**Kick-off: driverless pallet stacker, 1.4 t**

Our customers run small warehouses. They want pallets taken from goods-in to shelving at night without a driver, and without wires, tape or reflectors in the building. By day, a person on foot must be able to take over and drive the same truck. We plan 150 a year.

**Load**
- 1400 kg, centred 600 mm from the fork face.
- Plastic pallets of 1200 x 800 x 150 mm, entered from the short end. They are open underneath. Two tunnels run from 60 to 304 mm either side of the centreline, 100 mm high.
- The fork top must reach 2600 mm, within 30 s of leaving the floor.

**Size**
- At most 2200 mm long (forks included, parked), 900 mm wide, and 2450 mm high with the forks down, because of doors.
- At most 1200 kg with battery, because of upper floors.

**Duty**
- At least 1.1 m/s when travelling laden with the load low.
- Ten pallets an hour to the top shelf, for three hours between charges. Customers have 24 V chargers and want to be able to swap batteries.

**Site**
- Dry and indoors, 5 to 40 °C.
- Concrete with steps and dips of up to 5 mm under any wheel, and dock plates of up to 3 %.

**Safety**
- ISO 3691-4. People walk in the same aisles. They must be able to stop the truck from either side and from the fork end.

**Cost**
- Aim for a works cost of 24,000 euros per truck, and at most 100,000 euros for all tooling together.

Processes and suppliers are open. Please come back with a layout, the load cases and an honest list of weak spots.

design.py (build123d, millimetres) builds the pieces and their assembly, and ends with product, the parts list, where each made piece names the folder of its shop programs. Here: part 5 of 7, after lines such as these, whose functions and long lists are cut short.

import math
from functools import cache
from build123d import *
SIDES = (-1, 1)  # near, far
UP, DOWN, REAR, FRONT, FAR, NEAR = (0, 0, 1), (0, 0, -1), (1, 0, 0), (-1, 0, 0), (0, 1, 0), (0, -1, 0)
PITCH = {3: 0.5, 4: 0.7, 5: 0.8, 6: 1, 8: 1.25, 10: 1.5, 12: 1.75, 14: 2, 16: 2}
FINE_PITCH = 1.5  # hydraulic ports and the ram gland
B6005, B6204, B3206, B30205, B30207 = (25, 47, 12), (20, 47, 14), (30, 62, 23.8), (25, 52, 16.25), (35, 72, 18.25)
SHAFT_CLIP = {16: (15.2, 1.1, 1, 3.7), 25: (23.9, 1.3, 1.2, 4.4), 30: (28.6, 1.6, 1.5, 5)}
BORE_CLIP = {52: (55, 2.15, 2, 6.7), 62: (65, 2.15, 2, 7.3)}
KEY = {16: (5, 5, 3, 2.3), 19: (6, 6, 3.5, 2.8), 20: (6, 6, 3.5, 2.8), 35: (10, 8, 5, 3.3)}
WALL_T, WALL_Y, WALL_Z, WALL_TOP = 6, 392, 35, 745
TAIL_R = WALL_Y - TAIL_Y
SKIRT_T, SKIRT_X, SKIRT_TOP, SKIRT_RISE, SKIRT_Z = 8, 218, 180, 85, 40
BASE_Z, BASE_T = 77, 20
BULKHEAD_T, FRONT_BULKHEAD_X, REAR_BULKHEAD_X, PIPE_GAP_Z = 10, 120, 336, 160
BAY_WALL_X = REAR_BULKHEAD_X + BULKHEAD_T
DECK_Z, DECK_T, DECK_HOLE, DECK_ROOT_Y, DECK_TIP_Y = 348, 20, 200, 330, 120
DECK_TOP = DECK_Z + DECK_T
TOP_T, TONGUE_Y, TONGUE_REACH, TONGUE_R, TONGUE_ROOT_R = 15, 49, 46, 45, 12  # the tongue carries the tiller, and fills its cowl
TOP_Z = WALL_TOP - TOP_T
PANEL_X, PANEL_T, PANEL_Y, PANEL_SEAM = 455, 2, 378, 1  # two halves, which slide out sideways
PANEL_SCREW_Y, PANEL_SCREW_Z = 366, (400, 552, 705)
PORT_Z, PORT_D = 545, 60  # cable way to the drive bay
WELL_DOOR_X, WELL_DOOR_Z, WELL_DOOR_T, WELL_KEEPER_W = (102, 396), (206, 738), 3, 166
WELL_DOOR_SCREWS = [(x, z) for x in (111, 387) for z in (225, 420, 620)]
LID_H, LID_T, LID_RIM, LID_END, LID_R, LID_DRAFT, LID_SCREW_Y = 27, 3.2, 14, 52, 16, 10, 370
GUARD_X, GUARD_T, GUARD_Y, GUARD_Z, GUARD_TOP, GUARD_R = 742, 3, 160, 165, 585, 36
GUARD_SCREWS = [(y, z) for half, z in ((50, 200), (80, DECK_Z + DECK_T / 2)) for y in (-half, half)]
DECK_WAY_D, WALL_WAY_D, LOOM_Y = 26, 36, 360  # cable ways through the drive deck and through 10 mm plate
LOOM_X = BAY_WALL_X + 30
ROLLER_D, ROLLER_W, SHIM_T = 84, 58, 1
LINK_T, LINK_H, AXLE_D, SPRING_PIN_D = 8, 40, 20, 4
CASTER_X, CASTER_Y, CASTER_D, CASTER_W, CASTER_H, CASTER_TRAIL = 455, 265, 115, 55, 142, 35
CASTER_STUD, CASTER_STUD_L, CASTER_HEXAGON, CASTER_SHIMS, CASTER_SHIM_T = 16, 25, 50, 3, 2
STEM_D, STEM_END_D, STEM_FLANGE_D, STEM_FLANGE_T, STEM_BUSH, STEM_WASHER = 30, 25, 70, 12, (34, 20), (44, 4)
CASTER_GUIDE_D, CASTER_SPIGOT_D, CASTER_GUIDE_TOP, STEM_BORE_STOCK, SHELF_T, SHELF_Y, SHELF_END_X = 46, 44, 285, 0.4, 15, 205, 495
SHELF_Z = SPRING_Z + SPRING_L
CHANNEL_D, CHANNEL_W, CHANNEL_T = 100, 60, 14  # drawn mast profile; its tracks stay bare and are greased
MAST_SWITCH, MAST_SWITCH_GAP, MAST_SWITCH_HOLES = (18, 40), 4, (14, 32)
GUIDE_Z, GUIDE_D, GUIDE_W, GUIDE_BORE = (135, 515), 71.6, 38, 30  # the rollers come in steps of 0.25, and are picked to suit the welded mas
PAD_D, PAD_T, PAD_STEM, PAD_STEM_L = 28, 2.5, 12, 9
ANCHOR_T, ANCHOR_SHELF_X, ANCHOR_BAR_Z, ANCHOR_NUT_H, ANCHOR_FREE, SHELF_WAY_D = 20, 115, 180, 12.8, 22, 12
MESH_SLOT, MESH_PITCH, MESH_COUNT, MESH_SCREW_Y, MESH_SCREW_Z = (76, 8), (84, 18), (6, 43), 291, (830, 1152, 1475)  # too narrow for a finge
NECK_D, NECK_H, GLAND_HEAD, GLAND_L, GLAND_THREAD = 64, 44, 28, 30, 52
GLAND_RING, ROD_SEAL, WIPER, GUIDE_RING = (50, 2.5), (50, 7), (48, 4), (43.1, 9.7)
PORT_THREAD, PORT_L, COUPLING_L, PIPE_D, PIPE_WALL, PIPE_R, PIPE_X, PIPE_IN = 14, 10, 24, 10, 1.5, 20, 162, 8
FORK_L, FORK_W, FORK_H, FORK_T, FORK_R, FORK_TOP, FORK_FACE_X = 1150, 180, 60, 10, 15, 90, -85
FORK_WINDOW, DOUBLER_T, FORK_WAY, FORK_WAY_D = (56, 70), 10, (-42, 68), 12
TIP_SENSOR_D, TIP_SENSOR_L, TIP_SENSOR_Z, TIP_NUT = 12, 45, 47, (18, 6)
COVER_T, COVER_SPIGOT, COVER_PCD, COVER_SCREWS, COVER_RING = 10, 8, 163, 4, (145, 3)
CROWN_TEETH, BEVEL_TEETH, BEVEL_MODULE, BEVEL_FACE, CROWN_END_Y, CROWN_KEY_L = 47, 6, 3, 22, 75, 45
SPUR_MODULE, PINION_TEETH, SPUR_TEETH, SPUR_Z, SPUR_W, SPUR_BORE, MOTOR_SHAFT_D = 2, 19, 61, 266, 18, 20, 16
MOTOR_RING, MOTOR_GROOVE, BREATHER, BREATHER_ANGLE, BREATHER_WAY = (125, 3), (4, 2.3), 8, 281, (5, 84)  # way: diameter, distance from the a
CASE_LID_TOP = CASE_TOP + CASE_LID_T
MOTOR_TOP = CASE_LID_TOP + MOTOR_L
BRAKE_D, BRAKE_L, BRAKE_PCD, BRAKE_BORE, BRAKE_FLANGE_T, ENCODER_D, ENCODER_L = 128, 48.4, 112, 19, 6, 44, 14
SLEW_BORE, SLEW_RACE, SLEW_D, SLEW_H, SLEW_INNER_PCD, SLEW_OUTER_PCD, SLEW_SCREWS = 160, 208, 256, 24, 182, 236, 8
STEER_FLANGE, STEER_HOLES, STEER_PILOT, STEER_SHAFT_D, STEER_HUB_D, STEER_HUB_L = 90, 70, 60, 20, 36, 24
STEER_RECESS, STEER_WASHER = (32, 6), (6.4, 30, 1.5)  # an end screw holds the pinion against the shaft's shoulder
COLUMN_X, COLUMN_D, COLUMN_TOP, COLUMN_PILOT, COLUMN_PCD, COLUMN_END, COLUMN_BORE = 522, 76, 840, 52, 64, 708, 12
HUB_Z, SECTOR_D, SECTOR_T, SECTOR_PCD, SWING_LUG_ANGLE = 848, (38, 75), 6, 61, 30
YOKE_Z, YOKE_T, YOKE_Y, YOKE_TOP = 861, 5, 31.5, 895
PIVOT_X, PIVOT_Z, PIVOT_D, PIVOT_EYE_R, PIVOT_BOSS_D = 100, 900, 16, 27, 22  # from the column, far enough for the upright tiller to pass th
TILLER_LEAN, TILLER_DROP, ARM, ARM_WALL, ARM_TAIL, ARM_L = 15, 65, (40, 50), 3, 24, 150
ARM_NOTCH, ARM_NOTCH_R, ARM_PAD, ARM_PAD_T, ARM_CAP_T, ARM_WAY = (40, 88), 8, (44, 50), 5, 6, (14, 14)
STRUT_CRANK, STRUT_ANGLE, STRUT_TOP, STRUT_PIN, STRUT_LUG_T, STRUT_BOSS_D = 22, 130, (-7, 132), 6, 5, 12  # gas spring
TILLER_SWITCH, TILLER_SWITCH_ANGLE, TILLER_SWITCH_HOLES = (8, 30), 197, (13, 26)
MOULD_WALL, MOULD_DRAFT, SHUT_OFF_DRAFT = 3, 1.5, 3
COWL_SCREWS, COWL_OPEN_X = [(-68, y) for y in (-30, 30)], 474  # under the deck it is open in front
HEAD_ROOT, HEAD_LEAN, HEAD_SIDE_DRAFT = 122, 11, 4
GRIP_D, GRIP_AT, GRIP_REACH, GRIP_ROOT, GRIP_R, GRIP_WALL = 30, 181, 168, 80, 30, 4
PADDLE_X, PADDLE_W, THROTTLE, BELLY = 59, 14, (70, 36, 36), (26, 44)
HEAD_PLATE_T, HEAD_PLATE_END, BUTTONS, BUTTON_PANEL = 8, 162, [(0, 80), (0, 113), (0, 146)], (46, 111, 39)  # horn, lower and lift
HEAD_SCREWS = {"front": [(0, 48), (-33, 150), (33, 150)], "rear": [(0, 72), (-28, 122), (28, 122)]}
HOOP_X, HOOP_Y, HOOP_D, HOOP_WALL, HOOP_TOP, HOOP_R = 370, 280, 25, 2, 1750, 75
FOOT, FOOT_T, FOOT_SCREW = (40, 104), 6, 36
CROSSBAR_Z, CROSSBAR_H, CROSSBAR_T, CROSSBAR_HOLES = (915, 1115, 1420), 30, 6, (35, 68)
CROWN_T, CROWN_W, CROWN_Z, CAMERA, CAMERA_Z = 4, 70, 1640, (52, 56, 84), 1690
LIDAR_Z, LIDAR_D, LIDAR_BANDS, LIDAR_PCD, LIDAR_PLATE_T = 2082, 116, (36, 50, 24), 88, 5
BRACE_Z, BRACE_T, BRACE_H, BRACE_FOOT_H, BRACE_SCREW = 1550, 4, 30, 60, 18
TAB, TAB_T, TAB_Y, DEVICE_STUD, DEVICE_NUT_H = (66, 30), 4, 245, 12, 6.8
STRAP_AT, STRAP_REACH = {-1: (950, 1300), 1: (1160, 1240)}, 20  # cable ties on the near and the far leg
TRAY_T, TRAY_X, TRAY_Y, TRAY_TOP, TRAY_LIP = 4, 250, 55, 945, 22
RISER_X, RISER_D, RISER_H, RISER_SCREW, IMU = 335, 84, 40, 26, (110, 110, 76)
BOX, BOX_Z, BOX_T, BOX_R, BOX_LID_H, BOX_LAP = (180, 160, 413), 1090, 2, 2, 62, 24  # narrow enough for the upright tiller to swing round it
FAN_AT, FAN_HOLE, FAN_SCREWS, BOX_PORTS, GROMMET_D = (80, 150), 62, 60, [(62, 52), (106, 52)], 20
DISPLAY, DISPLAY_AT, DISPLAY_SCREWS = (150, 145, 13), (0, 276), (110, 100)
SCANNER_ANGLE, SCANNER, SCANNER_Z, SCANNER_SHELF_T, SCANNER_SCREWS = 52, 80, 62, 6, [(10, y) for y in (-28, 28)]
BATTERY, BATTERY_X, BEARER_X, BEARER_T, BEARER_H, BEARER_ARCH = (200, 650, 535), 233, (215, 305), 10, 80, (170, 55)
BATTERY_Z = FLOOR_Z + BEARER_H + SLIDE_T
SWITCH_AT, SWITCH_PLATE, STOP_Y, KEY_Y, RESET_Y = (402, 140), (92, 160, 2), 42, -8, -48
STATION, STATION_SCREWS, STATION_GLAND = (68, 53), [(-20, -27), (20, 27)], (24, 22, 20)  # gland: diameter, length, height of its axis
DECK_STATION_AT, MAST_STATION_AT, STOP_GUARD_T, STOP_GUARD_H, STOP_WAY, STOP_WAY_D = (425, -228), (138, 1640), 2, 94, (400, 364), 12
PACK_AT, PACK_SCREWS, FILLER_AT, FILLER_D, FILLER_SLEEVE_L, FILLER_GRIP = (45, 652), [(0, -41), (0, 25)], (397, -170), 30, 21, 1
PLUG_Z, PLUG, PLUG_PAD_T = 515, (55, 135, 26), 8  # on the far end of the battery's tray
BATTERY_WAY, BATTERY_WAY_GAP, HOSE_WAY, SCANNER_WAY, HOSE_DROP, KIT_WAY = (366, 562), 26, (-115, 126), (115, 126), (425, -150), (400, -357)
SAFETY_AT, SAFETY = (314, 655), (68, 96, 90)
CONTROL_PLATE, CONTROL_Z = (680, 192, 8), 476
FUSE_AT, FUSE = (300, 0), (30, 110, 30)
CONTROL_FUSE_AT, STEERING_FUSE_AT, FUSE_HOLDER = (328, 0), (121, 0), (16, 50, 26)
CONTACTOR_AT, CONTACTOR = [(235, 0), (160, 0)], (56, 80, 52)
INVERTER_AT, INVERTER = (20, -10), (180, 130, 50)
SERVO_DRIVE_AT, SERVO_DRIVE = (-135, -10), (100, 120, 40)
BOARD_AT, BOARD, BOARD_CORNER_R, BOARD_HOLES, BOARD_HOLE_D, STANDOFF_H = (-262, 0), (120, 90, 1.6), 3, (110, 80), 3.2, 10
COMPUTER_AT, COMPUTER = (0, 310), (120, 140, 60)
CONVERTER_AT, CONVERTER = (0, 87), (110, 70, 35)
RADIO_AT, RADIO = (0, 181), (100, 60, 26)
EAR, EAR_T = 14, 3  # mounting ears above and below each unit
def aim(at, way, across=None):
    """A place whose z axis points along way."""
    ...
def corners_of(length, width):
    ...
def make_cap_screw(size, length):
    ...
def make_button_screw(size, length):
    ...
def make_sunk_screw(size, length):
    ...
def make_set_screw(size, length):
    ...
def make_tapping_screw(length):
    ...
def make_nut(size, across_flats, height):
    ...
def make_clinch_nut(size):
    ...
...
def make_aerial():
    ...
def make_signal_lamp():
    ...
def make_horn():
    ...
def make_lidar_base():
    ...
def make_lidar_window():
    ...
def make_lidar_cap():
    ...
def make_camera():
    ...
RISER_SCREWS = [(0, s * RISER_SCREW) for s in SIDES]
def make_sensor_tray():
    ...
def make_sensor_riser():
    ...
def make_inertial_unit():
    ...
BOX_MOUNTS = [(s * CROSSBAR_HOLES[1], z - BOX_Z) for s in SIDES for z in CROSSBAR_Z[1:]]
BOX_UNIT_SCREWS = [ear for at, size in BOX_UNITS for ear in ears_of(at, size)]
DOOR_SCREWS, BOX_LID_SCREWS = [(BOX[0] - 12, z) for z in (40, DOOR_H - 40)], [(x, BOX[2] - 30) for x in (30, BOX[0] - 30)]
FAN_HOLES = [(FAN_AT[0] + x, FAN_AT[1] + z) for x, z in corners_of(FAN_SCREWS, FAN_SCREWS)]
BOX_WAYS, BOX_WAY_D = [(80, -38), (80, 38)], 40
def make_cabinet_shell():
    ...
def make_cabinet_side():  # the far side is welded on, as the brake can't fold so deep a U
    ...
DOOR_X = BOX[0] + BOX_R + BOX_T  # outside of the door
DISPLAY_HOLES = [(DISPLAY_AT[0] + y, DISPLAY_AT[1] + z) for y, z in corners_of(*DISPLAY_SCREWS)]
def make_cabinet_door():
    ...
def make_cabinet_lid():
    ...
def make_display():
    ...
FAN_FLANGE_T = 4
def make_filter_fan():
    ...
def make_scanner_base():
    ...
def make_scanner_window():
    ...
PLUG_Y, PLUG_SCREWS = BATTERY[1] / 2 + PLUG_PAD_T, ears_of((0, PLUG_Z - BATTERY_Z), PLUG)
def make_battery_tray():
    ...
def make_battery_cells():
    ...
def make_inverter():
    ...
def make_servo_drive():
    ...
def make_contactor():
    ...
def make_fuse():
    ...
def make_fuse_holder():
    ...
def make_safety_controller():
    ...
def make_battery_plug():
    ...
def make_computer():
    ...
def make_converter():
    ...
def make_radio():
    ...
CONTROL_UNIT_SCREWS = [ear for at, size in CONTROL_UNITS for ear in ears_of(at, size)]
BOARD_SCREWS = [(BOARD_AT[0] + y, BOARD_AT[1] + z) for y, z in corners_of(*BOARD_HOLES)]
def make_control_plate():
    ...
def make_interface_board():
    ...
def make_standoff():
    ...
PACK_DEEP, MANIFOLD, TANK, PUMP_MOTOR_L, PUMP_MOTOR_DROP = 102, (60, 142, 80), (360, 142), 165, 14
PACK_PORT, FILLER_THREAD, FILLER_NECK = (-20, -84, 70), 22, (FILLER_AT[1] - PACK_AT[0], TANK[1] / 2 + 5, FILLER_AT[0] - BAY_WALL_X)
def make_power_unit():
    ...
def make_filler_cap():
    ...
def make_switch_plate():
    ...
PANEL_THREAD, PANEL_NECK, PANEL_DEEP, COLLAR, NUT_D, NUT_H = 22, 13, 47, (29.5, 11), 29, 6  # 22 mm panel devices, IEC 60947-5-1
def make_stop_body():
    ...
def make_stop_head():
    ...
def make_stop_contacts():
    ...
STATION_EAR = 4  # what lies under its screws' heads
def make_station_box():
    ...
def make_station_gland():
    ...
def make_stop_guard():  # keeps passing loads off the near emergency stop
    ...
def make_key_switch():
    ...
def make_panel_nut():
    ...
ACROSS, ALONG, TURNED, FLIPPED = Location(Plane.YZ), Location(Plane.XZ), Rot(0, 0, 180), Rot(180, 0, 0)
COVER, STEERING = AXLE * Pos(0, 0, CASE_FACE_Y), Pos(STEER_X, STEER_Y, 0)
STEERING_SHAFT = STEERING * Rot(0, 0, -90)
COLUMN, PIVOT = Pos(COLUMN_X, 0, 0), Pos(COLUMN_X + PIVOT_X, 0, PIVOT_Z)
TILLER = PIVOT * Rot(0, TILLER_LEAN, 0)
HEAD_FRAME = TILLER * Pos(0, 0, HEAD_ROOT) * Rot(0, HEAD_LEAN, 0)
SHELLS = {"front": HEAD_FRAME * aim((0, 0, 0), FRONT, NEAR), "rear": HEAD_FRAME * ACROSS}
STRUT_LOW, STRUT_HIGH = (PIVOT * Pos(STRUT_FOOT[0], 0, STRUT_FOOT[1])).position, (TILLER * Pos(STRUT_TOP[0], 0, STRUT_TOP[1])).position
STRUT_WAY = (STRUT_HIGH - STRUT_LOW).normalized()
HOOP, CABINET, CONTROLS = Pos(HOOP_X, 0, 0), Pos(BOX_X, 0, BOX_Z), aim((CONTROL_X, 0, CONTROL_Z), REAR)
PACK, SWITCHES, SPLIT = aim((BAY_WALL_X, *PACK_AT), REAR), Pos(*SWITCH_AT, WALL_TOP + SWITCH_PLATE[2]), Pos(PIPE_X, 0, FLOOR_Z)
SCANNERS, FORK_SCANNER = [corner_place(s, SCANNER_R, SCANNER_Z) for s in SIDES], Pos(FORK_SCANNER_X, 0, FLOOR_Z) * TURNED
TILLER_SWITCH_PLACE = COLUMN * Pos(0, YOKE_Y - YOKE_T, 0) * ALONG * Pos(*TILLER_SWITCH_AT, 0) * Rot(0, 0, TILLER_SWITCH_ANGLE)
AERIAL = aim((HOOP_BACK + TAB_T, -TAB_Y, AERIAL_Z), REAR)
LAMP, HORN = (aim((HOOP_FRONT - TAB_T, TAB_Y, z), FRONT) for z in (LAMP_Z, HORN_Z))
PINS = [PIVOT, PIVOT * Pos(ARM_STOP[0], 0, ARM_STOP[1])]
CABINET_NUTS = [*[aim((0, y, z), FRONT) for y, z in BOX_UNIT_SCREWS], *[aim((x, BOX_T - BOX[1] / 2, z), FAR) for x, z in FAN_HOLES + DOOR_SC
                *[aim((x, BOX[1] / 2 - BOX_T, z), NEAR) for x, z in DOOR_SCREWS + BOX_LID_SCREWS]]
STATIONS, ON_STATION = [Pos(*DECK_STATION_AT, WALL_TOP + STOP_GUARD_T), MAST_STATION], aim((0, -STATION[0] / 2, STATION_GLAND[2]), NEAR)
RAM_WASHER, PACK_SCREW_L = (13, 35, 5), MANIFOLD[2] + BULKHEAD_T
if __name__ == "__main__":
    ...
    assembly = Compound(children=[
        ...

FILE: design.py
        STEERING_SHAFT * Pos(0, 0, STEER_END_Z) * FLIPPED * make_ring(*STEER_WASHER),  # Pinion washer-1
        STEERING_SHAFT * Pos(0, 0, STEER_END_Z - STEER_WASHER[2]) * FLIPPED * make_button_screw(6, 16),  # Pinion screw, thread lock-1
        *[STEERING * Pos(x, y, DECK_TOP + STEER_FLANGE_T) * make_cap_screw(6, 25) for x, y in corners_of(STEER_HOLES, STEER_HOLES)],  # Steering motor screw, thread lock

        COLUMN * make_column_housing(),  # Column housing-1
        *[COLUMN * Pos(x, y, TOP_Z) * FLIPPED * make_cap_screw(6, 25) for x, y in COLUMN_SCREWS],  # Column screw, thread lock
        *[COLUMN * Pos(0, 0, z) * make_inner_ring(*B6005) for z in (LOW_BEARING_Z, HIGH_BEARING_Z)],  # Column bearing inner ring
        *[COLUMN * Pos(0, 0, z) * make_outer_ring(*B6005) for z in (LOW_BEARING_Z, HIGH_BEARING_Z)],  # Column bearing outer ring
        COLUMN * Pos(0, 0, LOW_BEARING_Z + B6005[2]) * make_column_spacer(),  # Column spacer-1
        COLUMN * Pos(0, 0, COLUMN_TOP) * make_stop_sector(),  # Stop sector-1
        *[COLUMN * Pos(x, y, COLUMN_TOP + SECTOR_T) * make_sunk_screw(5, 16) for x, y in SECTOR_SCREWS],  # Sector screw, thread lock
        COLUMN * Pos(0, 0, HUB_Z - SECTOR_T) * make_swing_lug(),  # Swing lug-1
        COLUMN * make_column_shaft(),  # Column shaft-1
        COLUMN * Pos(0, 0, LOW_BEARING_Z) * FLIPPED * make_shaft_circlip(B6005[0]),  # Column circlip-1
        COLUMN * make_angle_ring(),  # Angle ring-1
        COLUMN * ANGLE_SCREW * make_set_screw(4, 10),  # Angle set screw, thread lock-1
        COLUMN * make_angle_reader(),  # Angle reader-1
        *[COLUMN * Pos(x, y, ANGLE_RING_Z - 2) * FLIPPED * make_cap_screw(4, 30) for x, y in READER_SCREWS],  # Reader screw
        COLUMN * make_column_cowl(),  # Column cowl-1
        *[COLUMN * Pos(x, y, COWL_SEAT) * make_cap_screw(5, 12) for x, y in COWL_SCREWS],  # Cowl screw
        COLUMN * Pos(0, 0, YOKE_Z - 8) * make_lead_bush(COLUMN_BORE, COLUMN_BORE - 2, 8),  # Column bush-1
        COLUMN * make_yoke_floor(),  # Yoke floor-1
        *[COLUMN * Pos(0, s * (YOKE_Y - YOKE_T / 2), 0) * ALONG * make_yoke_cheek() for s in SIDES],  # Yoke cheek
        Pos(STRUT_LOW) * Pos(0, STRUT_GRIP - 0.1 - (STRUT_EYE_T + STRUT_LUG_T) / 2, 0) * ALONG * make_strut_lug(),  # Strut lug-1
        COLUMN * make_yoke_cap(),  # Yoke cap-1
        *[COLUMN * aim((CAP_SCREW[0], s * CAP_Y, CAP_SCREW[1]), (0, s, 0)) * make_button_screw(4, 8) for s in SIDES],  # Yoke cap screw
        TILLER_SWITCH_PLACE * make_tiller_switch(),  # Tiller switch-1
        *[COLUMN * aim((x, YOKE_Y, z), FAR) * make_sunk_screw(3, 12) for x, z in TILLER_SWITCH_SCREWS],  # Tiller switch screw, thread lock
        TILLER * make_tiller_arm(),  # Tiller arm-1
        TILLER * aim((-ARM[0] / 2, 0, ARM_PAD[1] / 2 - ARM_TAIL), FRONT) * make_arm_pad(),  # Arm pad-1
        TILLER * Pos(0, ARM[1] / 2, 0) * ALONG * make_tiller_cam(),  # Tiller cam-1
        TILLER * Pos(0, 0, ARM_L) * Rot(0, HEAD_LEAN, 0) * make_arm_cap(),  # Arm cap-1
        *[aim(STRUT_HIGH + Vector(0, s * ARM[1] / 2, 0), (0, -s, 0)) * make_strut_boss() for s in SIDES],  # Strut boss
        TILLER * aim((0, -BOSS_L / 2, 0), FAR) * make_pivot_boss(),  # Pivot boss-1
        *[TILLER * aim((0, s * BOSS_L / 2, 0), (0, s, 0)) * make_pivot_bush() for s in SIDES],  # Pivot bush
        *[at * aim((0, -YOKE_Y, 0), NEAR) * make_pivot_pin() for at in PINS],  # Pivot pin
        *[at * aim((0, YOKE_Y + 0.2, 0), FAR) * make_shaft_circlip(PIVOT_D) for at in PINS],  # Pivot circlip
        aim(STRUT_LOW, FAR, STRUT_WAY) * make_strut_rod(),  # Strut rod-1
        aim(STRUT_HIGH, FAR, -STRUT_WAY) * make_strut_tube(),  # Strut tube-1
        aim(STRUT_LOW - Vector(0, STRUT_EYE_T / 2, 0), NEAR) * make_strut_pin(),  # Strut pin-1
        aim(STRUT_LOW + Vector(0, STRUT_GRIP - STRUT_EYE_T / 2, 0), FAR, FRONT) * make_e_clip(),  # Strut clip-1
        aim(STRUT_HIGH - Vector(0, ARM[1] / 2, 0), FAR) * make_dowel(STRUT_PIN, ARM[1]),  # Strut dowel-1
        SHELLS["rear"] * make_head_plate(),  # Head plate-1
        SHELLS["front"] * make_front_head_shell(),  # Front head shell-1
        SHELLS["rear"] * make_rear_head_shell(),  # Rear head shell-1
        *[at * Pos(x, y, HEAD_PLATE_T / 2 + MOULD_WALL) * make_cap_screw(5, 10) for shell, at in SHELLS.items() for x, y in HEAD_SCREWS[shell]],  # Head screw
        *[SHELLS["rear"] * Pos(x, y, MOULD_WALL) * make_tapping_screw(13) for x, y in GRIP_SCREWS],  # Grip screw
        SHELLS["rear"] * make_throttle_unit(),  # Throttle unit-1
        *[SHELLS["rear"] * Pos(x, y, HEAD_PLATE_T / 2 + 4) * make_button_screw(4, 10) for x, y in THROTTLE_SCREWS],  # Throttle screw
        HEAD_FRAME * aim((0, 0, GRIP_AT), FAR) * make_throttle_shaft(),  # Throttle shaft-1
        *[HEAD_FRAME * aim((0, s * (PADDLE_X + PADDLE_W / 2), GRIP_AT), FAR) * make_thumb_paddle() for s in SIDES],  # Thumb paddle
        *[SHELLS["front"] * Pos(x, y, BUTTON_PANEL[2]) * make_lift_button() for x, y in BUTTONS[1:]],  # Lift button
        SHELLS["front"] * Pos(*BUTTONS[0], BUTTON_PANEL[2]) * make_lift_button(),  # Horn button-1
        *[SHELLS["front"] * Pos(x, y, BUTTON_PANEL[2] - MOULD_WALL + SWITCH_PLATE[2]) * make_panel_nut() for x, y in BUTTONS],  # Button nut
        HEAD_FRAME * Pos(0, 0, HEAD_TOP - 0.45) * make_belly_switch(),  # Belly switch-1
        HEAD_FRAME * Pos(0, 0, HEAD_TOP - 0.45) * make_belly_pad(),  # Belly pad-1

        Pos(GUARD_X, 0, 0) * make_guard_back(),  # Guard back-1
        *[Pos(GUARD_X, s * (GUARD_Y - GUARD_T / 2), 0) * ALONG * make_guard_cheek() for s in SIDES],  # Guard cheek
        *[aim((GUARD_X + GUARD_T, y, z), REAR) * make_button_screw(8, 16) for y, z in GUARD_SCREWS],  # Guard screw
        Pos() * make_rear_panel_near(),  # Rear panel near-1
        Pos() * make_rear_panel_far(),  # Rear panel far-1
        *[aim((PANEL_X + PANEL_T, s * PANEL_SCREW_Y, z), REAR) * make_button_screw(5, 8) for s in SIDES for z in PANEL_SCREW_Z],  # Panel screw
        *[Pos(x, y, DECK_TOP + PANEL_T) * make_button_screw(5, 10) for x, y in PANEL_FOOT_SCREWS],  # Panel foot screw
        aim((PANEL_X + PANEL_T, 0, PORT_Z), REAR) * make_grommet(PORT_D),  # Panel grommet-1
        Pos() * make_battery_door(),  # Battery door-1
        *[aim((x, WALL_Y + WELL_DOOR_T, z), FAR) * make_button_screw(6, 10) for x, z in WELL_DOOR_SCREWS],  # Battery door screw
        Pos(LID_X, 0, WALL_TOP) * make_battery_lid(),  # Battery lid-1
        *[Pos(LID_X + x, y, WALL_TOP + LID_T) * make_thumb_screw() for x, y in LID_SCREWS],  # Battery lid screw

        Pos(BATTERY_X, 0, BATTERY_Z) * make_battery_tray(),  # Battery tray-1
        Pos(BATTERY_X, 0, BATTERY_Z) * make_battery_cells(),  # Battery cells-1
        aim((BATTERY_X, PLUG_Y, PLUG_Z), FAR) * make_battery_plug(),  # Battery plug-1
        *[aim((BATTERY_X + x, PLUG_Y + EAR_T, BATTERY_Z + z), FAR) * make_cap_screw(5, 10) for x, z in PLUG_SCREWS],  # Plug screw
        CONTROLS * Pos(0, 0, -CONTROL_PLATE[2]) * make_control_plate(),  # Control plate-1
        *[CONTROLS * Pos(y, z, 0) * make_cap_screw(6, 16) for y, z in CONTROL_SCREWS],  # Control plate screw
        CONTROLS * Pos(*FUSE_AT, 0) * make_fuse(),  # Fuse-1
        CONTROLS * Pos(*CONTROL_FUSE_AT, 0) * make_fuse_holder(),  # Control fuse-1
        CONTROLS * Pos(*STEERING_FUSE_AT, 0) * make_fuse_holder(),  # Steering fuse-1
        *[CONTROLS * Pos(*at, 0) * make_contactor() for at in CONTACTOR_AT],  # Contactor
        CONTROLS * Pos(*INVERTER_AT, 0) * make_inverter(),  # Inverter-1
        CONTROLS * Pos(*SERVO_DRIVE_AT, 0) * make_servo_drive(),  # Servo drive-1
        *[CONTROLS * Pos(y, z, EAR_T) * make_cap_screw(5, 10) for y, z in CONTROL_UNIT_SCREWS],  # Control unit screw, thread lock
        *[CONTROLS * Pos(y, z, 0) * make_standoff() for y, z in BOARD_SCREWS],  # Standoff
        CONTROLS * Pos(*BOARD_AT, STANDOFF_H) * make_interface_board(),  # Interface board-1
        *[CONTROLS * Pos(y, z, STANDOFF_H + BOARD[2]) * make_cap_screw(3, 6) for y, z in BOARD_SCREWS],  # Board screw
        aim((BAY_WALL_X, *SAFETY_AT), REAR) * make_safety_controller(),  # Safety controller-1
        *[aim((BAY_WALL_X + EAR_T, y, z), REAR) * make_cap_screw(5, 10) for y, z in ears_of(SAFETY_AT, SAFETY)],  # Controller screw
        PACK * make_power_unit(),  # Power unit-1
        PACK * aim(FILLER_NECK, FAR) * make_filler_cap(),  # Filler cap-1
        Pos(*FILLER_AT, WALL_TOP - FILLER_SLEEVE_L) * make_lead_bush(WALL_WAY_D, FILLER_D - FILLER_GRIP, FILLER_SLEEVE_L),  # Filler sleeve-1
        *[PACK * Pos(y, z, MANIFOLD[2]) * make_cap_screw(8, PACK_SCREW_L) for y, z in PACK_SCREWS],  # Pack screw
        SWITCHES * Pos(0, 0, -SWITCH_PLATE[2]) * make_switch_plate(),  # Switch plate-1
        *[SWITCHES * Pos(x, y, 0) * make_button_screw(4, 8) for x, y in SWITCH_SCREWS],  # Switch plate screw
        SWITCHES * Pos(0, STOP_Y, 0) * make_stop_body(),  # Stop body-1
        SWITCHES * Pos(0, STOP_Y, 0) * make_stop_head(),  # Stop head-1
        SWITCHES * Pos(0, KEY_Y, 0) * make_key_switch(),  # Key switch-1
        SWITCHES * Pos(0, STOP_Y, 0) * make_stop_contacts(),  # Stop contacts-1
        SWITCHES * Pos(0, STOP_Y, 0) * make_panel_nut(),  # Stop nut-1
        SWITCHES * Pos(0, KEY_Y, 0) * make_panel_nut(),  # Key nut-1
        SWITCHES * Pos(0, RESET_Y, 0) * make_lift_button(),  # Reset button-1
        SWITCHES * Pos(0, RESET_Y, 0) * make_panel_nut(),  # Reset nut-1
        Pos(*DECK_STATION_AT, WALL_TOP) * make_stop_guard(),  # Stop guard-1
        *[at * make_station_box() for at in STATIONS],  # Stop station box
        *[at * Pos(0, 0, STATION[1]) * make_stop_head() for at in STATIONS],  # Stop station head
        *[at * ON_STATION * make_station_gland() for at in STATIONS],  # Stop station gland
        *[at * Pos(x, y, STATION_EAR) * make_cap_screw(4, 12) for at in STATIONS for x, y in STATION_SCREWS],  # Stop station screw

        HOOP * make_hoop(),  # Hoop-1
        *[HOOP * Pos(0, s * HOOP_Y, WALL_TOP) * make_hoop_foot() for s in SIDES],  # Hoop foot
        *[HOOP * Pos(0, s * HOOP_Y + t * FOOT_SCREW, HOOP_Z) * make_cap_screw(8, 16) for s in SIDES for t in SIDES],  # Foot screw, thread lock
        *[Pos(HOOP_BACK, 0, z) * ACROSS * make_crossbar() for z in CROSSBAR_Z],  # Crossbar
        HOOP * make_crown_bracket(),  # Crown bracket-1
        HOOP * Pos(0, 0, POST_Z) * make_lidar_post(),  # Lidar post-1
        HOOP * Pos(0, 0, LIDAR_Z - LIDAR_PLATE_T) * make_lidar_plate(),  # Lidar plate-1
        *[Pos(CHANNEL_D, 0, BRACE_Z) * turn * make_mast_brace() for turn in (FLIPPED, Pos())],  # Mast brace
        *[aim((CHANNEL_D + BRACE_T, s * MESH_SCREW_Y, BRACE_Z + t * BRACE_SCREW), REAR) * make_cap_screw(6, 12) for s in SIDES for t in SIDES],  # Brace screw, thread lock
        *[at * Pos(0, 0, -TAB_T / 2) * make_device_tab() for at in (AERIAL * TURNED, LAMP, HORN)],  # Device tab
        *[HOOP * Pos(0, s * HOOP_Y, z) * turn * make_cable_tie() for s, turn in zip(SIDES, (Pos(), TURNED)) for z in STRAP_AT[s]],  # Cable tie
        AERIAL * make_aerial(),  # Aerial-1
        LAMP * make_signal_lamp(),  # Signal lamp-1
        HORN * make_horn(),  # Horn-1
        *[at * Pos(0, 0, -TAB_T - DEVICE_NUT_H) * make_nut(8, 13, DEVICE_NUT_H) for at in (AERIAL, LAMP, HORN)],  # Device nut
        HOOP * Pos(0, 0, LIDAR_Z) * make_lidar_base(),  # Lidar base-1
        HOOP * Pos(0, 0, LIDAR_Z) * make_lidar_window(),  # Lidar window-1
        HOOP * Pos(0, 0, LIDAR_Z) * make_lidar_cap(),  # Lidar cap-1
        *[HOOP * Pos(x, y, LIDAR_Z - LIDAR_PLATE_T) * FLIPPED * make_cap_screw(5, 12) for x, y in LIDAR_SCREWS],  # Lidar screw
        aim((HOOP_FRONT, 0, CAMERA_Z), REAR) * make_camera(),  # Camera-1
        *[aim((HOOP_FRONT - CROWN_T, y, z), FRONT) * make_cap_screw(4, 10) for y, z in CAMERA_SCREWS],  # Camera screw
        Pos() * make_sensor_tray(),  # Sensor tray-1
        *[aim((HOOP_BACK - TRAY_T, s * CROSSBAR_HOLES[0], CROSSBAR_Z[0]), FRONT) * make_button_screw(6, 10) for s in SIDES],  # Tray screw
        Pos(RISER_X, 0, TRAY_TOP) * make_sensor_riser(),  # Sensor riser-1
        Pos(RISER_X, 0, TRAY_TOP + RISER_H) * make_inertial_unit(),  # Inertial unit-1
        *[Pos(RISER_X + x, y, TRAY_TOP - TRAY_T) * FLIPPED * make_cap_screw(5, 50) for x, y in RISER_SCREWS],  # Riser screw
        CABINET * make_cabinet_shell(),  # Cabinet shell-1
        CABINET * make_cabinet_side(),  # Cabinet side-1
        *[CABINET * at * make_clinch_nut(4) for at in CABINET_NUTS],  # Cabinet nut
        *[CABINET * aim((BOX_T, y, z), REAR) * make_button_screw(6, 8) for y, z in BOX_MOUNTS],  # Cabinet mount screw
        CABINET * aim((BOX_T, *COMPUTER_AT), REAR) * make_computer(),  # Computer-1
        CABINET * aim((BOX_T, *CONVERTER_AT), REAR) * make_converter(),  # Converter-1
        CABINET * aim((BOX_T, *RADIO_AT), REAR) * make_radio(),  # Radio-1
        *[CABINET * aim((BOX_T + EAR_T, y, z), REAR) * make_button_screw(4, 8) for y, z in BOX_UNIT_SCREWS],  # Cabinet unit screw
        CABINET * aim((FAN_AT[0], -BOX[1] / 2, FAN_AT[1]), NEAR) * make_filter_fan(),  # Filter fan-1
        *[CABINET * aim((x, -BOX[1] / 2 - FAN_FLANGE_T, z), NEAR) * make_button_screw(4, 8) for x, z in FAN_HOLES],  # Fan screw
        *[CABINET * aim((x, -BOX[1] / 2, z), NEAR) * make_grommet(GROMMET_D) for x, z in BOX_PORTS],  # Side grommet
        *[CABINET * Pos(x, y, BOX_T) * make_grommet(BOX_WAY_D) for x, y in BOX_WAYS],  # Floor grommet
        CABINET * make_cabinet_door(),  # Cabinet door-1
        CABINET * make_cabinet_lid(),  # Cabinet lid-1
        *[CABINET * aim((x, s * (BOX[1] / 2 + BOX_T), z), (0, s, 0)) * make_button_screw(4, 6) for x, z in DOOR_SCREWS + BOX_LID_SCREWS for s in SIDES],  # Cabinet screw
        CABINET * aim((DOOR_X, *DISPLAY_AT), REAR) * make_display(),  # Display-1
        *[CABINET * aim((DOOR_X - BOX_T, y, z), FRONT) * make_button_screw(4, 8) for y, z in DISPLAY_HOLES],  # Display screw
        *[corner_place(s, TAIL_R + SKIRT_T, SCANNER_LEAD_Z) * Rot(0, -90, 0) * make_lead_bush(SCANNER_LEAD_HOLE, 6, SKIRT_T + WALL_T + 0.1) for s in SIDES],  # Lead bush
        *[Pos(x, y, DECK_Z) * make_lead_bush(DECK_WAY_D, DECK_WAY_D - 4, DECK_T) for x, y in DECK_WAYS],  # Deck bush
        *[Pos(LOOM_X, s * LOOM_Y, SHELF_Z) * make_lead_bush(DECK_WAY_D, DECK_WAY_D - 4, SHELF_T) for s in SIDES],  # Shelf bush
        *[aim((BAY_WALL_X, *way), FRONT) * make_lead_bush(WALL_WAY_D, WALL_WAY_D - 4, BULKHEAD_T) for way in (BATTERY_WAY, HOSE_WAY, SCANNER_WAY)],  # Wall bush
        Pos(*KIT_WAY, TOP_Z) * make_lead_bush(WALL_WAY_D, WALL_WAY_D - 4, TOP_T),  # Kit bush-1
        Pos(*STOP_WAY, TOP_Z) * make_lead_bush(STOP_WAY_D, 6, TOP_T),  # Stop bush-1
        *[at * make_scanner_base() for at in (*SCANNERS, FORK_SCANNER)],  # Scanner base
        *[at * make_scanner_window() for at in (*SCANNERS, FORK_SCANNER)],  # Scanner window
        *[at * Pos(x, y, -SCANNER_SHELF_T) * FLIPPED * make_cap_screw(5, 12) for at in SCANNERS for x, y in SCANNER_SCREWS],  # Scanner screw
        *[FORK_SCANNER * Pos(x, y, -BASE_T) * FLIPPED * make_cap_screw(5, 30) for x, y in SCANNER_SCREWS],  # Fork scanner screw
    ])

    # ------------------------------------------------------------ pieces

    def copies(name, first=1, last=None):
        return [f"{name}-{k}" for k in range(first, (last or first) + 1)]

    def ones(*names):
        return [f"{name}-1" for name in names]

    def made(material, finish, *names, **words):
        return {name: {"folder": name.lower().replace(" ", "_"), "material": material, "finish": finish, **words} for name in names}

    def stock(what, *names):
        return {name: {"bought": what} for name in names}

    def bought(what, material, finish, grams, **words):
        return {"bought": what, "material": material, "finish": finish, "grams": grams, **words}

    def thread(size, start, end, male=False, pitch=None):
        return {"male": male, "d": size, "pitch": pitch or PITCH[size], "from": list(start), "to": list(end)}

    def tapped(size, points, z0, z1):
        return [thread(size, (x, y, z0), (x, y, z1)) for x, y in points]

    def circlip(kind, diameter, grams):
        groove, slot, thick, _ = (SHAFT_CLIP if kind == "shaft" else BORE_CLIP)[diameter]
        return bought(f"{kind} circlip DIN {471 if kind == 'shaft' else 472} {diameter} x {thick}, groove {groove} x {slot}", "spring steel", "blackened steel", grams, flexible=True)

    def key(diameter, length, grams):
        return bought(f"parallel key DIN6885 A {KEY[diameter][0]} x {KEY[diameter][1]} x {length}, steel C45", "steel C45", "steel", grams)

    def grommet(hole, grams, kind="rubber"):
        return bought(f"{kind} grommet for a {hole} mm hole, {hole} x {hole - 5}, 2 mm panel", "rubber", "black rubber", grams)

    def shim(bore, outside, grams):
        return bought(f"shim ring {bore} x {outside} x {SHIM_T}, steel, DIN 988", "steel strip, cold rolled", "steel", grams)

    def bush(hole, bore, length, grams):
        return bought(f"push-in rubber cable bush for a {hole} mm hole, bore {bore}, {length} long", "rubber", "black rubber", grams)

    S355, S235, SHEET, C45, GEAR_STEEL, ALUMINIUM = "structural steel S355", "mild steel S235", "steel DC01", "steel C45", "case-hardening steel 16MnCr5", "aluminium 6061-T6"
    BODY, BLACK, WHITE, PLASTIC, RED, TREAD = "#343438 paint", "#242426 paint", "#f0f0f0 paint", "#222224 plastic", "#a03030 plastic", "#302c28 plastic"
    CASTER = "swivel caster, polyurethane wheel 115 x 55, 400 kg, threaded stem M16 x 25"
    GUIDE_ROLLER, SHEAVE_BEARING = "sealed mast roller bearing 30 x 71.6 x 38, cylindrical rollers, 45 kN", "double-row ball bearing 3206-2RS C3, 30 x 62 x 23.8"
    LAY_BEARING, STOP_STATION = "taper roller bearing 30205, 25 x 52 x 16.25", "emergency stop station 68 x 68, 40 mm head, twist release, 2 NC, M20 gland"
    WHEEL_BEARING, DRIVE_WHEEL = "taper roller bearing 30207, 35 x 72 x 18.25", "drive wheel 248 x 75, polyurethane on cast iron, 5 holes, 1200 kg"
    BEVEL_SET, SLEWING = "spiral bevel reducer set, module 3, 47 : 6, lapped, 400 N m", "sealed four-point slewing bearing 160 x 256 x 25, bolted"
    TRACTION, BRAKE = "AC traction motor 24 V 1.2 kW, 3.8 N m, 12 N m peak, 3000 rpm, with shaft seal", "spring-applied brake 16 N m, 24 V, bore 19, 128 x 48.4, with its steel flange"
    SERVO = "servo gear motor 24 V 400 W with planetary reducer and multi-turn absolute encoder, 54 N m and 60 rpm at its output"
    STRUT, THROTTLE_UNIT = "gas spring with eyes 6/15, stroke 40, length 145, 250 N", "Hall throttle unit 5 V with through shaft, centring spring and end stops"
    ANGLE_SENSOR, BELLY_SWITCH = "absolute magnetic ring encoder 5 V, bore 25", "belly reverse switch 24 V 1 A, NO and NC, with its pad"
    BATTERY_UNIT, POWER_PACK = "lead-acid traction battery 24 V 210 Ah in a steel tray", "hydraulic power unit: motor 24 V 2.5 kW, gear pump 160 bar, 8 litres a minute, valves and 4.5 litre tank"
    STOP_BUTTON, KEY_SWITCH = "emergency stop button 22 mm, 40 mm head, twist release, 2 NC", "panel key switch 22 mm, off, manual, automatic, 24 V 10 A"
    LIDAR, SCANNER_UNIT = "16-beam lidar 12 V 10 W, 360 degrees, 150 m", "safety laser scanner 24 V 4 W, 270 degrees, two OSSD outputs, field select inputs"

    STUD, PANEL_SCREWED = [thread(8, (0, 0, 0), (0, 0, -DEVICE_STUD), male=True)], [thread(PANEL_THREAD, (0, 0, 0), (0, 0, -PANEL_NECK), True, FINE_PITCH)]
    PORT_STUD = [thread(PORT_THREAD, (0, 0, 0), (0, 0, -PORT_L), True, FINE_PITCH)]
    PANEL_NUT = [thread(PANEL_THREAD, (0, 0, -SWITCH_PLATE[2]), (0, 0, -SWITCH_PLATE[2] - NUT_H), pitch=FINE_PITCH)]

    pieces = {
        **made(S355, BODY, "Base plate", "Leg bar", "Leg web", "Side wall near", "Side wall far", "Skirt", "Front bulkhead", "Rear bulkhead", "Drive deck", "Top deck", "Panel rail",
               "Mast stay", "Battery bearer", "Caster shelf", "Steering stop", "Guard boss", "Scanner shelf", "Outer channel near", "Outer channel far", "Mast band",
               "Anchor shelf", "Band rib", "Ram clamp", "Pinion guard", "Caster guide"),
        **made(S355, BLACK, "Inner channel", "Top beam", "Beam cheek", "Inner tie", "Sheave lug", "Carriage plate", "Carriage cheek", "Anchor bar", "Fork", "Fork heel",
               "Fork doubler", "Fork bow", "Fork tip", "Tiller cam", "Stub axle", "Ram base", "Ram tube", "Column shaft", "Yoke floor", "Yoke cheek", "Strut lug", "Tiller arm", "Pivot boss",
               "Head plate", "Swing lug", "Arm pad", "Arm cap", "Strut boss", "Guard back", "Guard cheek", "Beam rib", "Chain keeper", "Height cam", "Sheave axle"),
        **made(S355, BLACK, "Ram neck", threads=[thread(GLAND_THREAD, (0, 0, -GLAND_LAND), (0, 0, RAM_LAP - NECK_H), pitch=FINE_PITCH)]),
        **made(C45, "blackened steel", "Ram gland", threads=[thread(GLAND_THREAD, (0, 0, -GLAND_LAND - 3), (0, 0, -GLAND_L), True, FINE_PITCH)]),
        **made(S235, BLACK, "Mast guard", "Sensor tray", "Fork conduit"),
        **made(S355, "steel", "Stop tube"),
        **made(SHEET, BLACK, "Cabinet lid", "Switch plate", "Stop guard"),
        **made(SHEET, BODY, "Rear panel near", "Rear panel far", "Battery door"),
        **made(SHEET, "zinc steel", "Caster shim"),
        **made(SHEET, "#c4c4c0 paint", "Cabinet shell", "Cabinet side", "Cabinet door"),
        **made(S235, WHITE, "Hoop", "Hoop foot", "Crossbar", "Crown bracket", "Lidar post", "Lidar plate", "Mast brace", "Device tab"),
        **made(S235, "zinc steel", "Switch flag", "Ram pipe"),
        **made(S355, "blackened steel", "Bogie link", "Splitter", "Case lid", "Stop sector", "Shaft washer", "Crown spacer", "Lay spacer", "Column spacer"),
        **made(C45, "blackened steel", "Roller axle", "Bogie pivot", "Sheave", "Pivot pin", "Strut pin", "Ring gear", "Steering pinion"),
        **made(C45, "zinc steel", "Caster stem"),
        **made("spring steel", "blackened steel", "Caster spring"),
        **made("hardened shaft steel", "chrome", "Ram rod"),
        **made("alloy steel 42CrMo4", "steel", "Wheel shaft"),
        **made(GEAR_STEEL, "steel", "Spur wheel", "Motor pinion"),
        **made("cast iron", BLACK, "Gear case", "Side cover"),
        **made("cast iron", "steel", "Rod collar"),
        **made(ALUMINIUM, "aluminium", "Column housing", "Control plate"),
        **made(ALUMINIUM, WHITE, "Sensor riser"),
        **made("acetal (POM)", "white plastic", "Side pad", "Battery slide"),
        **made("ABS", PLASTIC, "Battery lid", "Column cowl"),
        **made("PA6-GF30", PLASTIC, "Front head shell", "Rear head shell"),
        **made("PA12", PLASTIC, "Yoke cap"),
        **made("PA12", RED, "Thumb paddle"),
        **made("FR4", "green plastic", "Interface board"),

        **stock("ISO4762 M3x6", "Board screw"), **stock("ISO4762 M3x8", "Encoder screw"), **stock("ISO4762 M3x10", "Pallet switch screw"),
        **stock("ISO4762 M4x10", "Camera screw", "Sensor box screw"), **stock("ISO4762 M4x12", "Stop station screw"), **stock("ISO4762 M4x30", "Reader screw"), **stock("ISO4762 M5x6", "Bleed screw"),
        **stock("ISO4762 M5x10", "Wire encoder screw", "Tilt sensor screw", "Flag screw, thread lock", "Plug screw", "Control unit screw, thread lock", "Controller screw", "Head screw"),
        **stock("ISO4762 M5x12", "Lidar screw", "Scanner screw", "Cowl screw"), **stock("ISO4762 M5x30", "Fork scanner screw"), **stock("ISO4762 M5x50", "Riser screw"),
        **stock("ISO4762 M6x12", "Mast guard screw", "Brace screw, thread lock"), **stock("ISO4762 M6x16", "Control plate screw"), **stock("ISO4762 M6x20", "Cover screw, thread lock"),
        **stock("ISO4762 M6x25", "Steering motor screw, thread lock", "Column screw, thread lock"), **stock("ISO4762 M6x50", "Splitter screw"), **stock("ISO4762 M6x65", "Brake screw, thread lock"),
        **stock("ISO4762 M8x16", "Foot screw, thread lock"), **stock("ISO4762 M8x35", "Slewing outer screw, thread lock"),
        **stock("ISO4762 M8x50", "Slewing inner screw, thread lock"), **stock(f"ISO4762 M8x{PACK_SCREW_L}", "Pack screw"), **stock("ISO4762 M10x20", "Shaft screw, thread lock", "Wheel screw, thread lock"),
        **stock("ISO4762 M12x20", "Ram screw, thread lock"), **stock("ISO4762 M12x40", "Collar screw, thread lock"), **stock("ISO4762 M12x45", "Rod screw, thread lock"),
        **stock("ISO7380 M4x6", "Cabinet screw"), **stock("ISO7380 M4x8", "Yoke cap screw", "Switch plate screw", "Fan screw", "Display screw", "Cabinet unit screw"),
        **stock("ISO7380 M4x10", "Throttle screw"), **stock("ISO7380 M5x8", "Panel screw"), **stock("ISO7380 M5x10", "Panel foot screw"), **stock("ISO7380 M6x8", "Cabinet mount screw"),
        **stock("ISO7380 M6x10", "Tray screw", "Battery door screw"), **stock("ISO7380 M6x16", "Pinion screw, thread lock"),
        **stock("ISO10642 M3x12", "Tiller switch screw, thread lock"), **stock("ISO10642 M4x16", "Slide screw"), **stock("ISO10642 M5x20", "Mast switch screw, thread lock"), **stock("ISO7380 M8x20", "Spur screw, thread lock"),
        **stock("ISO7380 M8x16", "Guard screw"), **stock("ISO10642 M5x16", "Sector screw, thread lock"), **stock("ISO10642 M6x20", "Case lid screw, thread lock"), **stock("ISO10642 M8x25", "Motor screw, thread lock"),
        **stock("ISO4026 M4x10", "Angle set screw, thread lock"), **stock("ISO4026 M6x25", "Pivot set screw, thread lock"),
        **stock("TAPPING 3.5x13", "Grip screw"), **stock("ISO4032 M14", "Anchor nut"), **stock("ISO4032 M8", "Device nut"), **stock("CLINCH M4", "Cabinet nut"),
        **stock("ISO2338 6x20", "Case dowel"), **stock(f"ISO2338 {STRUT_PIN}x{ARM[1]}", "Strut dowel"), **stock("DIN6799 5", "Strut clip"),
        **stock("BEARING 6204", "Roller bearing inner ring", "Roller bearing outer ring"), **stock("BEARING 6005", "Column bearing inner ring", "Column bearing outer ring"),
        **stock("ORING {}x{}".format(*GLAND_RING), "Gland O-ring"), **stock("ORING {}x{}".format(*COVER_RING), "Cover O-ring"), **stock("ORING {}x{}".format(*MOTOR_RING), "Motor O-ring"),
        "Stub circlip": circlip("shaft", GUIDE_BORE, 3.3), "Column circlip": circlip("shaft", B6005[0], 1.9),
        "Motor circlip": circlip("shaft", MOTOR_SHAFT_D, 0.7), "Pivot circlip": circlip("shaft", PIVOT_D, 0.7), "Stem circlip": circlip("shaft", STEM_END_D, 1.9),
        "Sheave circlip": circlip("bore", B3206[1], 11), "Lay bearing circlip": circlip("bore", B30205[1], 8),
        "Crown key": key(B30207[0], CROWN_KEY_L, 27), "Spur key": key(SPUR_BORE, LAY_KEY_L, 5), "Motor key": key(MOTOR_SHAFT_D, MOTOR_KEY_L, 3),
        "Brake key": key(BRAKE_BORE, BRAKE_KEY_L, 4), "Steering key": key(STEER_SHAFT_D, STEER_KEY_L, 9),
        "Panel grommet": grommet(PORT_D, 6, "slit rubber"), "Side grommet": grommet(GROMMET_D, 2), "Floor grommet": grommet(BOX_WAY_D, 5),
        "Column bush": bush(COLUMN_BORE, COLUMN_BORE - 2, 8, 1), "Lead bush": bush(SCANNER_LEAD_HOLE, 6, 14, 2), "Fork bush": bush(FORK_WAY_D, 6, FORK_T, 1),
        "Shelf bush": bush(DECK_WAY_D, DECK_WAY_D - 4, SHELF_T, 4), "Filler sleeve": bush(WALL_WAY_D, FILLER_D - FILLER_GRIP, FILLER_SLEEVE_L, 9),
        "Deck bush": bush(DECK_WAY_D, DECK_WAY_D - 4, DECK_T, 5), "Wall bush": bush(WALL_WAY_D, WALL_WAY_D - 4, BULKHEAD_T, 4),
        "Kit bush": bush(WALL_WAY_D, WALL_WAY_D - 4, TOP_T, 5), "Stop bush": bush(STOP_WAY_D, 6, TOP_T, 2),
        "Cable tie": bought("cable tie 4.8 x 200, nylon, 220 N", "PA66", "white plastic", 1.5, flexible=True),
        "Battery lid screw": bought("knurled thumb screw M4 x 10, low, head 16 x 3.5", "stainless steel 303", "stainless steel", 6, threads=[thread(4, (0, 0, 0), (0, 0, -10), male=True)]),
        "Axle pin": bought("slotted spring pin ISO 8752 4 x 40, heavy duty", "spring steel", "blackened steel", 2.4),
        "Roller shim": shim(AXLE_D, 28, 2.4), "Spur shim": shim(SPUR_BORE, 28, 2.4), "Pinion shim": shim(B30205[0], 35, 3.7), "Crown shim": shim(B30207[0], 45, 4.9),
        "Pad shim": shim(PAD_STEM + 1, 19, 1.2), "Cup shim": shim(42, B30205[1], 5.8),
        "Spur washer": bought("hardened thick washer DIN 6340 M8, 8.4 x 23 x 4", "steel C45", "blackened steel", 11),
        "Stem washer": bought("washer ISO 7089 25 x 44 x 4, 300 HV", "steel", "zinc steel", 32),
        "Pinion washer": bought("large washer 6.4 x 30 x 1.5, steel", "steel", "zinc steel", 8),
        "Stem bush": bought("wrapped composite bush 30 x 34 x 20, ISO 3547", "steel, bronze and PTFE", "steel", 30),
        "Ram washer": bought("hardened thick washer DIN 6340 M12, 13 x 35 x 5", "steel C45", "blackened steel", 32),
        "Standoff": bought("male-female hexagon standoff M3 x 10 + 6, 5.5 across flats, brass", "brass", "brass", 2,
                           threads=[thread(3, (0, 0, 0), (0, 0, -6), male=True), *tapped(3, [(0, 0)], STANDOFF_H, STANDOFF_H - 6)]),
        "Pivot bush": bought("flanged composite bush 16 x 18 x 12, flange 24", "steel, bronze and PTFE", "steel", 6),

        "Load roller": bought("load roller 84 x 58, polyurethane on a steel core, bored for 6204 bearings, 600 kg", "polyurethane on steel", TREAD, 720),
        "Caster head": bought(CASTER, "steel", "zinc steel", 300, threads=[thread(CASTER_STUD, (0, 0, CASTER_H), (0, 0, CASTER_H + CASTER_STUD_L), male=True)]),
        "Caster fork": bought(CASTER, "steel", "zinc steel", 900),
        "Caster wheel": bought(CASTER, "polyurethane on cast iron", TREAD, 1900),
        "Guide roller": bought(GUIDE_ROLLER, "bearing steel 100Cr6", "steel", 680), "Guide roller inner ring": bought(GUIDE_ROLLER, "bearing steel 100Cr6", "steel", 225),
        "Sheave bearing outer ring": bought(SHEAVE_BEARING, "bearing steel 100Cr6", "steel", 200), "Sheave bearing inner ring": bought(SHEAVE_BEARING, "bearing steel 100Cr6", "steel", 90),
        "Chain anchor": bought("anchor bolt M14 with clevis pin for leaf chain LH0844", "alloy steel 42CrMo4", "blackened steel", 180,
                               threads=[thread(14, (0, 0, ANCHOR_T + ANCHOR_FREE), (0, 0, -ANCHOR_FREE), male=True)]),
        "Wire encoder": bought("two-channel safety draw-wire encoder 24 V, 3 m, absolute, CANopen Safety in and out, PL d", "aluminium", "aluminium", 600),
        "Tilt sensor": bought("two-axis safety tilt sensor 24 V 2 W, acceleration-compensated, CANopen Safety, PL d", "aluminium", "aluminium", 250),
        "Mast switch": bought("inductive safety switch 18 x 18 x 40, 24 V, range 6, two OSSD outputs, PL d", "zinc", "zinc steel", 55,
                              threads=tapped(5, [(x, 0) for x in MAST_SWITCH_HOLES], 0, MAST_SWITCH[0])),
        "Wire end": bought("end fitting for a draw wire, M4 stud", "stainless steel 303", "steel", 3, threads=[thread(4, (0, 0, 0), (0, 0, -6), male=True)]),
        "Bleed ring": bought("flat sealing ring DIN 7603 5 x 9 x 1, copper, for M5", "copper", "copper", 0.4),
        "Wiper": bought("rod wiper 40 x 48 x 4/7, polyurethane", "polyurethane rubber", "black rubber", 3),
        "Rod seal": bought("hydraulic rod seal 40 x 50 x 7, polyurethane u-cup, 400 bar", "polyurethane rubber", "blue rubber", 5),
        "Guide ring": bought("split guide ring 40 x 43.1 x 9.7, PTFE", "PTFE", "brown plastic", 5, flexible=True),
        "Coupling": bought("stud coupling M14 x 1.5 with cutting ring for 10 mm pipe, 315 bar", "steel", "zinc steel", 50, threads=PORT_STUD),
        "Burst valve": bought("hose-burst valve in a stud coupling M14 x 1.5, 315 bar, shuts at 16 litres a minute", "steel", "zinc steel", 55, threads=PORT_STUD),
        "Pallet switch": bought("photoelectric switch 10 to 30 V, 30 mA, PNP", "PBT", PLASTIC, 20, threads=tapped(3, [(0, s * EYE_SCREW) for s in SIDES], 0, -8)),
        "Tip sensor": bought("photoelectric sensor M12 x 1, 10 to 30 V, 30 mA, PNP, range 300", "stainless steel 303", "stainless steel", 25,
                             threads=[thread(TIP_SENSOR_D, (0, 0, 0), (0, 0, -TIP_SENSOR_L), True, 1)]),
        "Tip sensor nut": bought("thin nut ISO 8675 M12 x 1, 18 across flats", "steel", "zinc steel", 8, threads=[thread(TIP_SENSOR_D, (0, 0, 0), (0, 0, TIP_NUT[1]), pitch=1)]),
        "Sensor box": bought("sensor junction box 10 to 30 V, four M8 sockets, IP67", "PBT", PLASTIC, 60),
        "Pallet": bought("plastic pallet 1200 x 800 x 150, open bottom", "HDPE", "#2446c8 plastic", 12000, prop=True),
        "Carton": bought("packed carton", "card", "#a08a68 paint", 15000, prop=True),

        "Oil plug": bought("taper screw plug DIN906 M10x1, steel, hexagon socket 5", "steel", "blackened steel", 4,
                           threads=[{**thread(OIL_PLUG, (0, 0, 0), (0, 0, -8), True, 1), "taper": "1:16"}]),
        "Breather": bought("gearbox breather plug M8 x 1 taper, 11 across flats, with baffle and filter", "brass", "brass", 9,
                           threads=[{**thread(BREATHER, (0, 0, 0), (0, 0, -7), True, 1), "taper": "1:16"}]),
        "Lay bearing cup": bought(LAY_BEARING, "bearing steel 100Cr6", "ground steel", 55), "Lay bearing cone": bought(LAY_BEARING, "bearing steel 100Cr6", "ground steel", 100),
        "Shaft seal": bought("rotary shaft seal 40 x 62 x 7, type A, nbr", "rubber NBR", "black rubber", 20),
        "Wheel bearing cup": bought(WHEEL_BEARING, "bearing steel 100Cr6", "ground steel", 106), "Wheel bearing cone": bought(WHEEL_BEARING, "bearing steel 100Cr6", "ground steel", 214),
        "Crown wheel": bought(BEVEL_SET, GEAR_STEEL, "steel", 1500), "Bevel pinion": bought(BEVEL_SET, GEAR_STEEL, "steel", 310, threads=tapped(8, [(0, 0)], LAY_END_Z, LAY_END_Z - LAY_THREAD_L)),
        "Drive wheel centre": bought(DRIVE_WHEEL, "cast iron", BLACK, 4600), "Drive tyre": bought(DRIVE_WHEEL, "polyurethane", TREAD, 1500),
        "Traction stator": bought(TRACTION, "electrical steel and copper", BLACK, 8200, threads=tapped(8, MOTOR_SCREWS, CASE_LID_TOP, CASE_LID_TOP + 18)),
        "Traction shield": bought(TRACTION, "aluminium", "aluminium", 1200, threads=tapped(6, BRAKE_SCREWS, MOTOR_TOP, MOTOR_TOP - 16)),
        "Traction rotor": bought(TRACTION, "electrical steel", "steel", 2900),
        "Brake body": bought(BRAKE, "steel", "zinc steel", 2350, threads=tapped(3, ENCODER_SCREWS, BRAKE_L, BRAKE_L - 8)), "Brake disc": bought(BRAKE, "steel", "blackened steel", 250),
        "Brake flange": bought(BRAKE, "steel", "ground steel", 510),
        "Traction encoder": bought("magnetic shaft encoder 5 V, 1024 pulses", "PBT", PLASTIC, 40),
        "Slewing inner ring": bought(SLEWING, "alloy steel 42CrMo4", "blackened steel", 2500),
        "Slewing outer ring": bought(SLEWING, "alloy steel 42CrMo4", "blackened steel", 3100, threads=tapped(8, SLEW_OUTER_SCREWS, SLEW_H + 1, 1)),
        "Steering motor": bought(SERVO, "aluminium and steel", BLACK, 3700),
        "Steering output": bought(SERVO, "steel", "steel", 500, threads=tapped(6, [(0, 0)], STEER_SHAFT_END, STEER_SHAFT_END + 16)),

        "Angle ring": bought(ANGLE_SENSOR, "steel and ferrite", "blackened steel", 60,
                             threads=[thread(4, ANGLE_SCREW.position, (ANGLE_SCREW * Pos(0, 0, -8)).position)]),
        "Angle reader": bought(ANGLE_SENSOR, "PBT", PLASTIC, 25),
        "Tiller switch": bought("inductive switch 8 x 8 x 30, 10 to 30 V, range 3, NO and NC", "zinc", "zinc steel", 12, threads=tapped(3, [(x, 0) for x in TILLER_SWITCH_HOLES], 0, TILLER_SWITCH[0])),
        "Strut tube": bought(STRUT, "steel", BLACK, 60), "Strut rod": bought(STRUT, "steel", "chrome", 25),
        "Throttle unit": bought(THROTTLE_UNIT, "PBT", PLASTIC, 90), "Throttle shaft": bought(THROTTLE_UNIT, "stainless steel 303", "steel", 60),
        **dict.fromkeys(("Lift button", "Horn button", "Reset button"), bought("sealed push button 22 mm, 24 V 1 A, spring return", "PA6", "grey plastic", 18, threads=PANEL_SCREWED)),
        **dict.fromkeys(("Button nut", "Key nut", "Reset nut"), bought("panel nut M22 x 1.5", "PA6", "grey plastic", 4, threads=PANEL_NUT)),
        "Belly switch": bought(BELLY_SWITCH, "PA6", PLASTIC, 25), "Belly pad": bought(BELLY_SWITCH, "PA6", RED, 40),

        "Battery tray": bought(BATTERY_UNIT, "steel", BLACK, 30000, threads=[thread(5, (x, PLUG_Y, z), (x, PLUG_Y - PLUG_PAD_T - 1, z)) for x, z in PLUG_SCREWS]),
        "Battery cells": bought(BATTERY_UNIT, "lead cells in PP", "#505050 plastic", 160000),
        "Battery plug": bought("battery connector pair 320 A, 24 V keyed", "PC", RED, 520),
        "Fuse": bought("strip fuse 250 A 48 V in its holder", "PA6-GF30", PLASTIC, 130),
        "Control fuse": bought("blade fuse 10 A 32 V in its holder", "PA6-GF30", PLASTIC, 25),
        "Steering fuse": bought("maxi blade fuse 60 A 32 V in its holder", "PA6-GF30", PLASTIC, 30),
        "Safety controller": bought("programmable safety controller 24 V 5 W, 20 safe inputs, 8 safe outputs 2 A, CANopen Safety", "PA6", "yellow plastic", 420),
        "Contactor": bought("DC contactor 250 A with mirror contact, coil 24 V 0.5 A", "PA6-GF30", PLASTIC, 520),
        "Inverter": bought("AC traction inverter 24 V, 200 A peak, safe torque off, CANopen Safety, brake output 2 A", "aluminium and PA6", PLASTIC, 1700),
        "Servo drive": bought("servo drive 24 V, 20 A, 60 A peak, safe torque off, CANopen Safety", "aluminium", "aluminium", 550),
        "Power unit": bought(POWER_PACK, "steel, copper, aluminium and PP, with oil", "#606468 paint", 15200,
                             threads=[thread(FILLER_THREAD, FILLER_NECK, Vector(FILLER_NECK) - Vector(0, 16, 0), pitch=FINE_PITCH)]),
        "Filler cap": bought("breather filler cap M22 x 1.5, hexagon socket 10", "PA6", PLASTIC, 14, threads=[thread(FILLER_THREAD, (0, 0, 0), (0, 0, -12), True, FINE_PITCH)]),
        "Stop body": bought(STOP_BUTTON, "PA6", "yellow plastic", 14, threads=PANEL_SCREWED), "Stop head": bought(STOP_BUTTON, "PA6", RED, 14),
        "Stop nut": bought(STOP_BUTTON, "PA6", "grey plastic", 4, threads=PANEL_NUT), "Stop contacts": bought(STOP_BUTTON, "PA6", "grey plastic", 28),
        "Stop station box": bought(STOP_STATION, "PC", "yellow plastic", 150), "Stop station head": bought(STOP_STATION, "PA6", RED, 14),
        "Stop station gland": bought(STOP_STATION, "PA6", PLASTIC, 9),
        "Key switch": bought(KEY_SWITCH, "PA6", PLASTIC, 60, threads=PANEL_SCREWED),

        "Aerial": bought("WLAN aerial 2.4 and 5 GHz, M8 stud", "ABS", PLASTIC, 25, threads=STUD),
        "Signal lamp": bought("LED flashing lamp 12 V 3 W, M8 stud", "PC", "#605850 plastic", 50, threads=STUD),
        "Horn": bought("warning horn 24 V 0.2 A, 95 dB, M8 stud", "ABS", PLASTIC, 45, threads=STUD),
        "Lidar base": bought(LIDAR, "aluminium", WHITE, 600, threads=tapped(5, LIDAR_SCREWS, 0, 10)),
        "Lidar window": bought(LIDAR, "PC", "#16242c plastic", 450), "Lidar cap": bought(LIDAR, "aluminium", "#d4e0e8 paint", 250),
        "Camera": bought("GigE camera 12 V 4 W with lens, IP65", "aluminium", "#404044 paint", 330, threads=tapped(4, [(y, z - CAMERA_Z) for y, z in CAMERA_SCREWS], 0, 9)),
        "Inertial unit": bought("inertial measurement unit 9 to 36 V 3 W, isolated RS422", "aluminium", "#2a3cb0 paint", 900, threads=tapped(5, RISER_SCREWS, 0, 10)),
        "Computer": bought("fanless vehicle computer 12 V 45 W, Ethernet, CAN, RS485", "aluminium", "#303034 paint", 1700),
        "Converter": bought("isolated DC converter 24 V to 12 V, 100 W, fused", "aluminium", "aluminium", 380),
        "Radio": bought("WLAN client 12 V 5 W", "aluminium", "#303034 paint", 240),
        "Filter fan": bought("filter fan 12 V 2 W, 60 mm", "ABS", PLASTIC, 90),
        "Display": bought("touch display 12 V 6 W, 5.7 inch", "aluminium and glass", BLACK, 450, threads=tapped(4, corners_of(*DISPLAY_SCREWS), 0, 8)),
        "Scanner base": bought(SCANNER_UNIT, "aluminium", BLACK, 330, threads=tapped(5, SCANNER_SCREWS, 0, 12)), "Scanner window": bought(SCANNER_UNIT, "PC", "#141414 plastic", 120),
    }

    # ------------------------------------------------------------ links and joints

    def xyz(place, *at):
        return [round(v, 3) for v in (place * Pos(*at)).position]

    def way(place, direction=UP):
        return [round(v, 5) for v in (place * Pos(direction)).position - place.position]

    def hinge(name, on, place, **words):
        """About the z axis of the place; the body that it moves has the same name."""
        return {"name": name, "type": "hinge", "on": on, "moves": name, "at": xyz(place), "axis": way(place), **words}

    def joined(how, piece, *others):
        return [[piece, other, how] for other in others]

    def paired(how, firsts, seconds):
        """Each of the first with its share of the second."""
        share = len(seconds) // len(firsts)
        return [[firsts[k // share], second, how] for k, second in enumerate(seconds)]

    HANDS = ("near", "far")
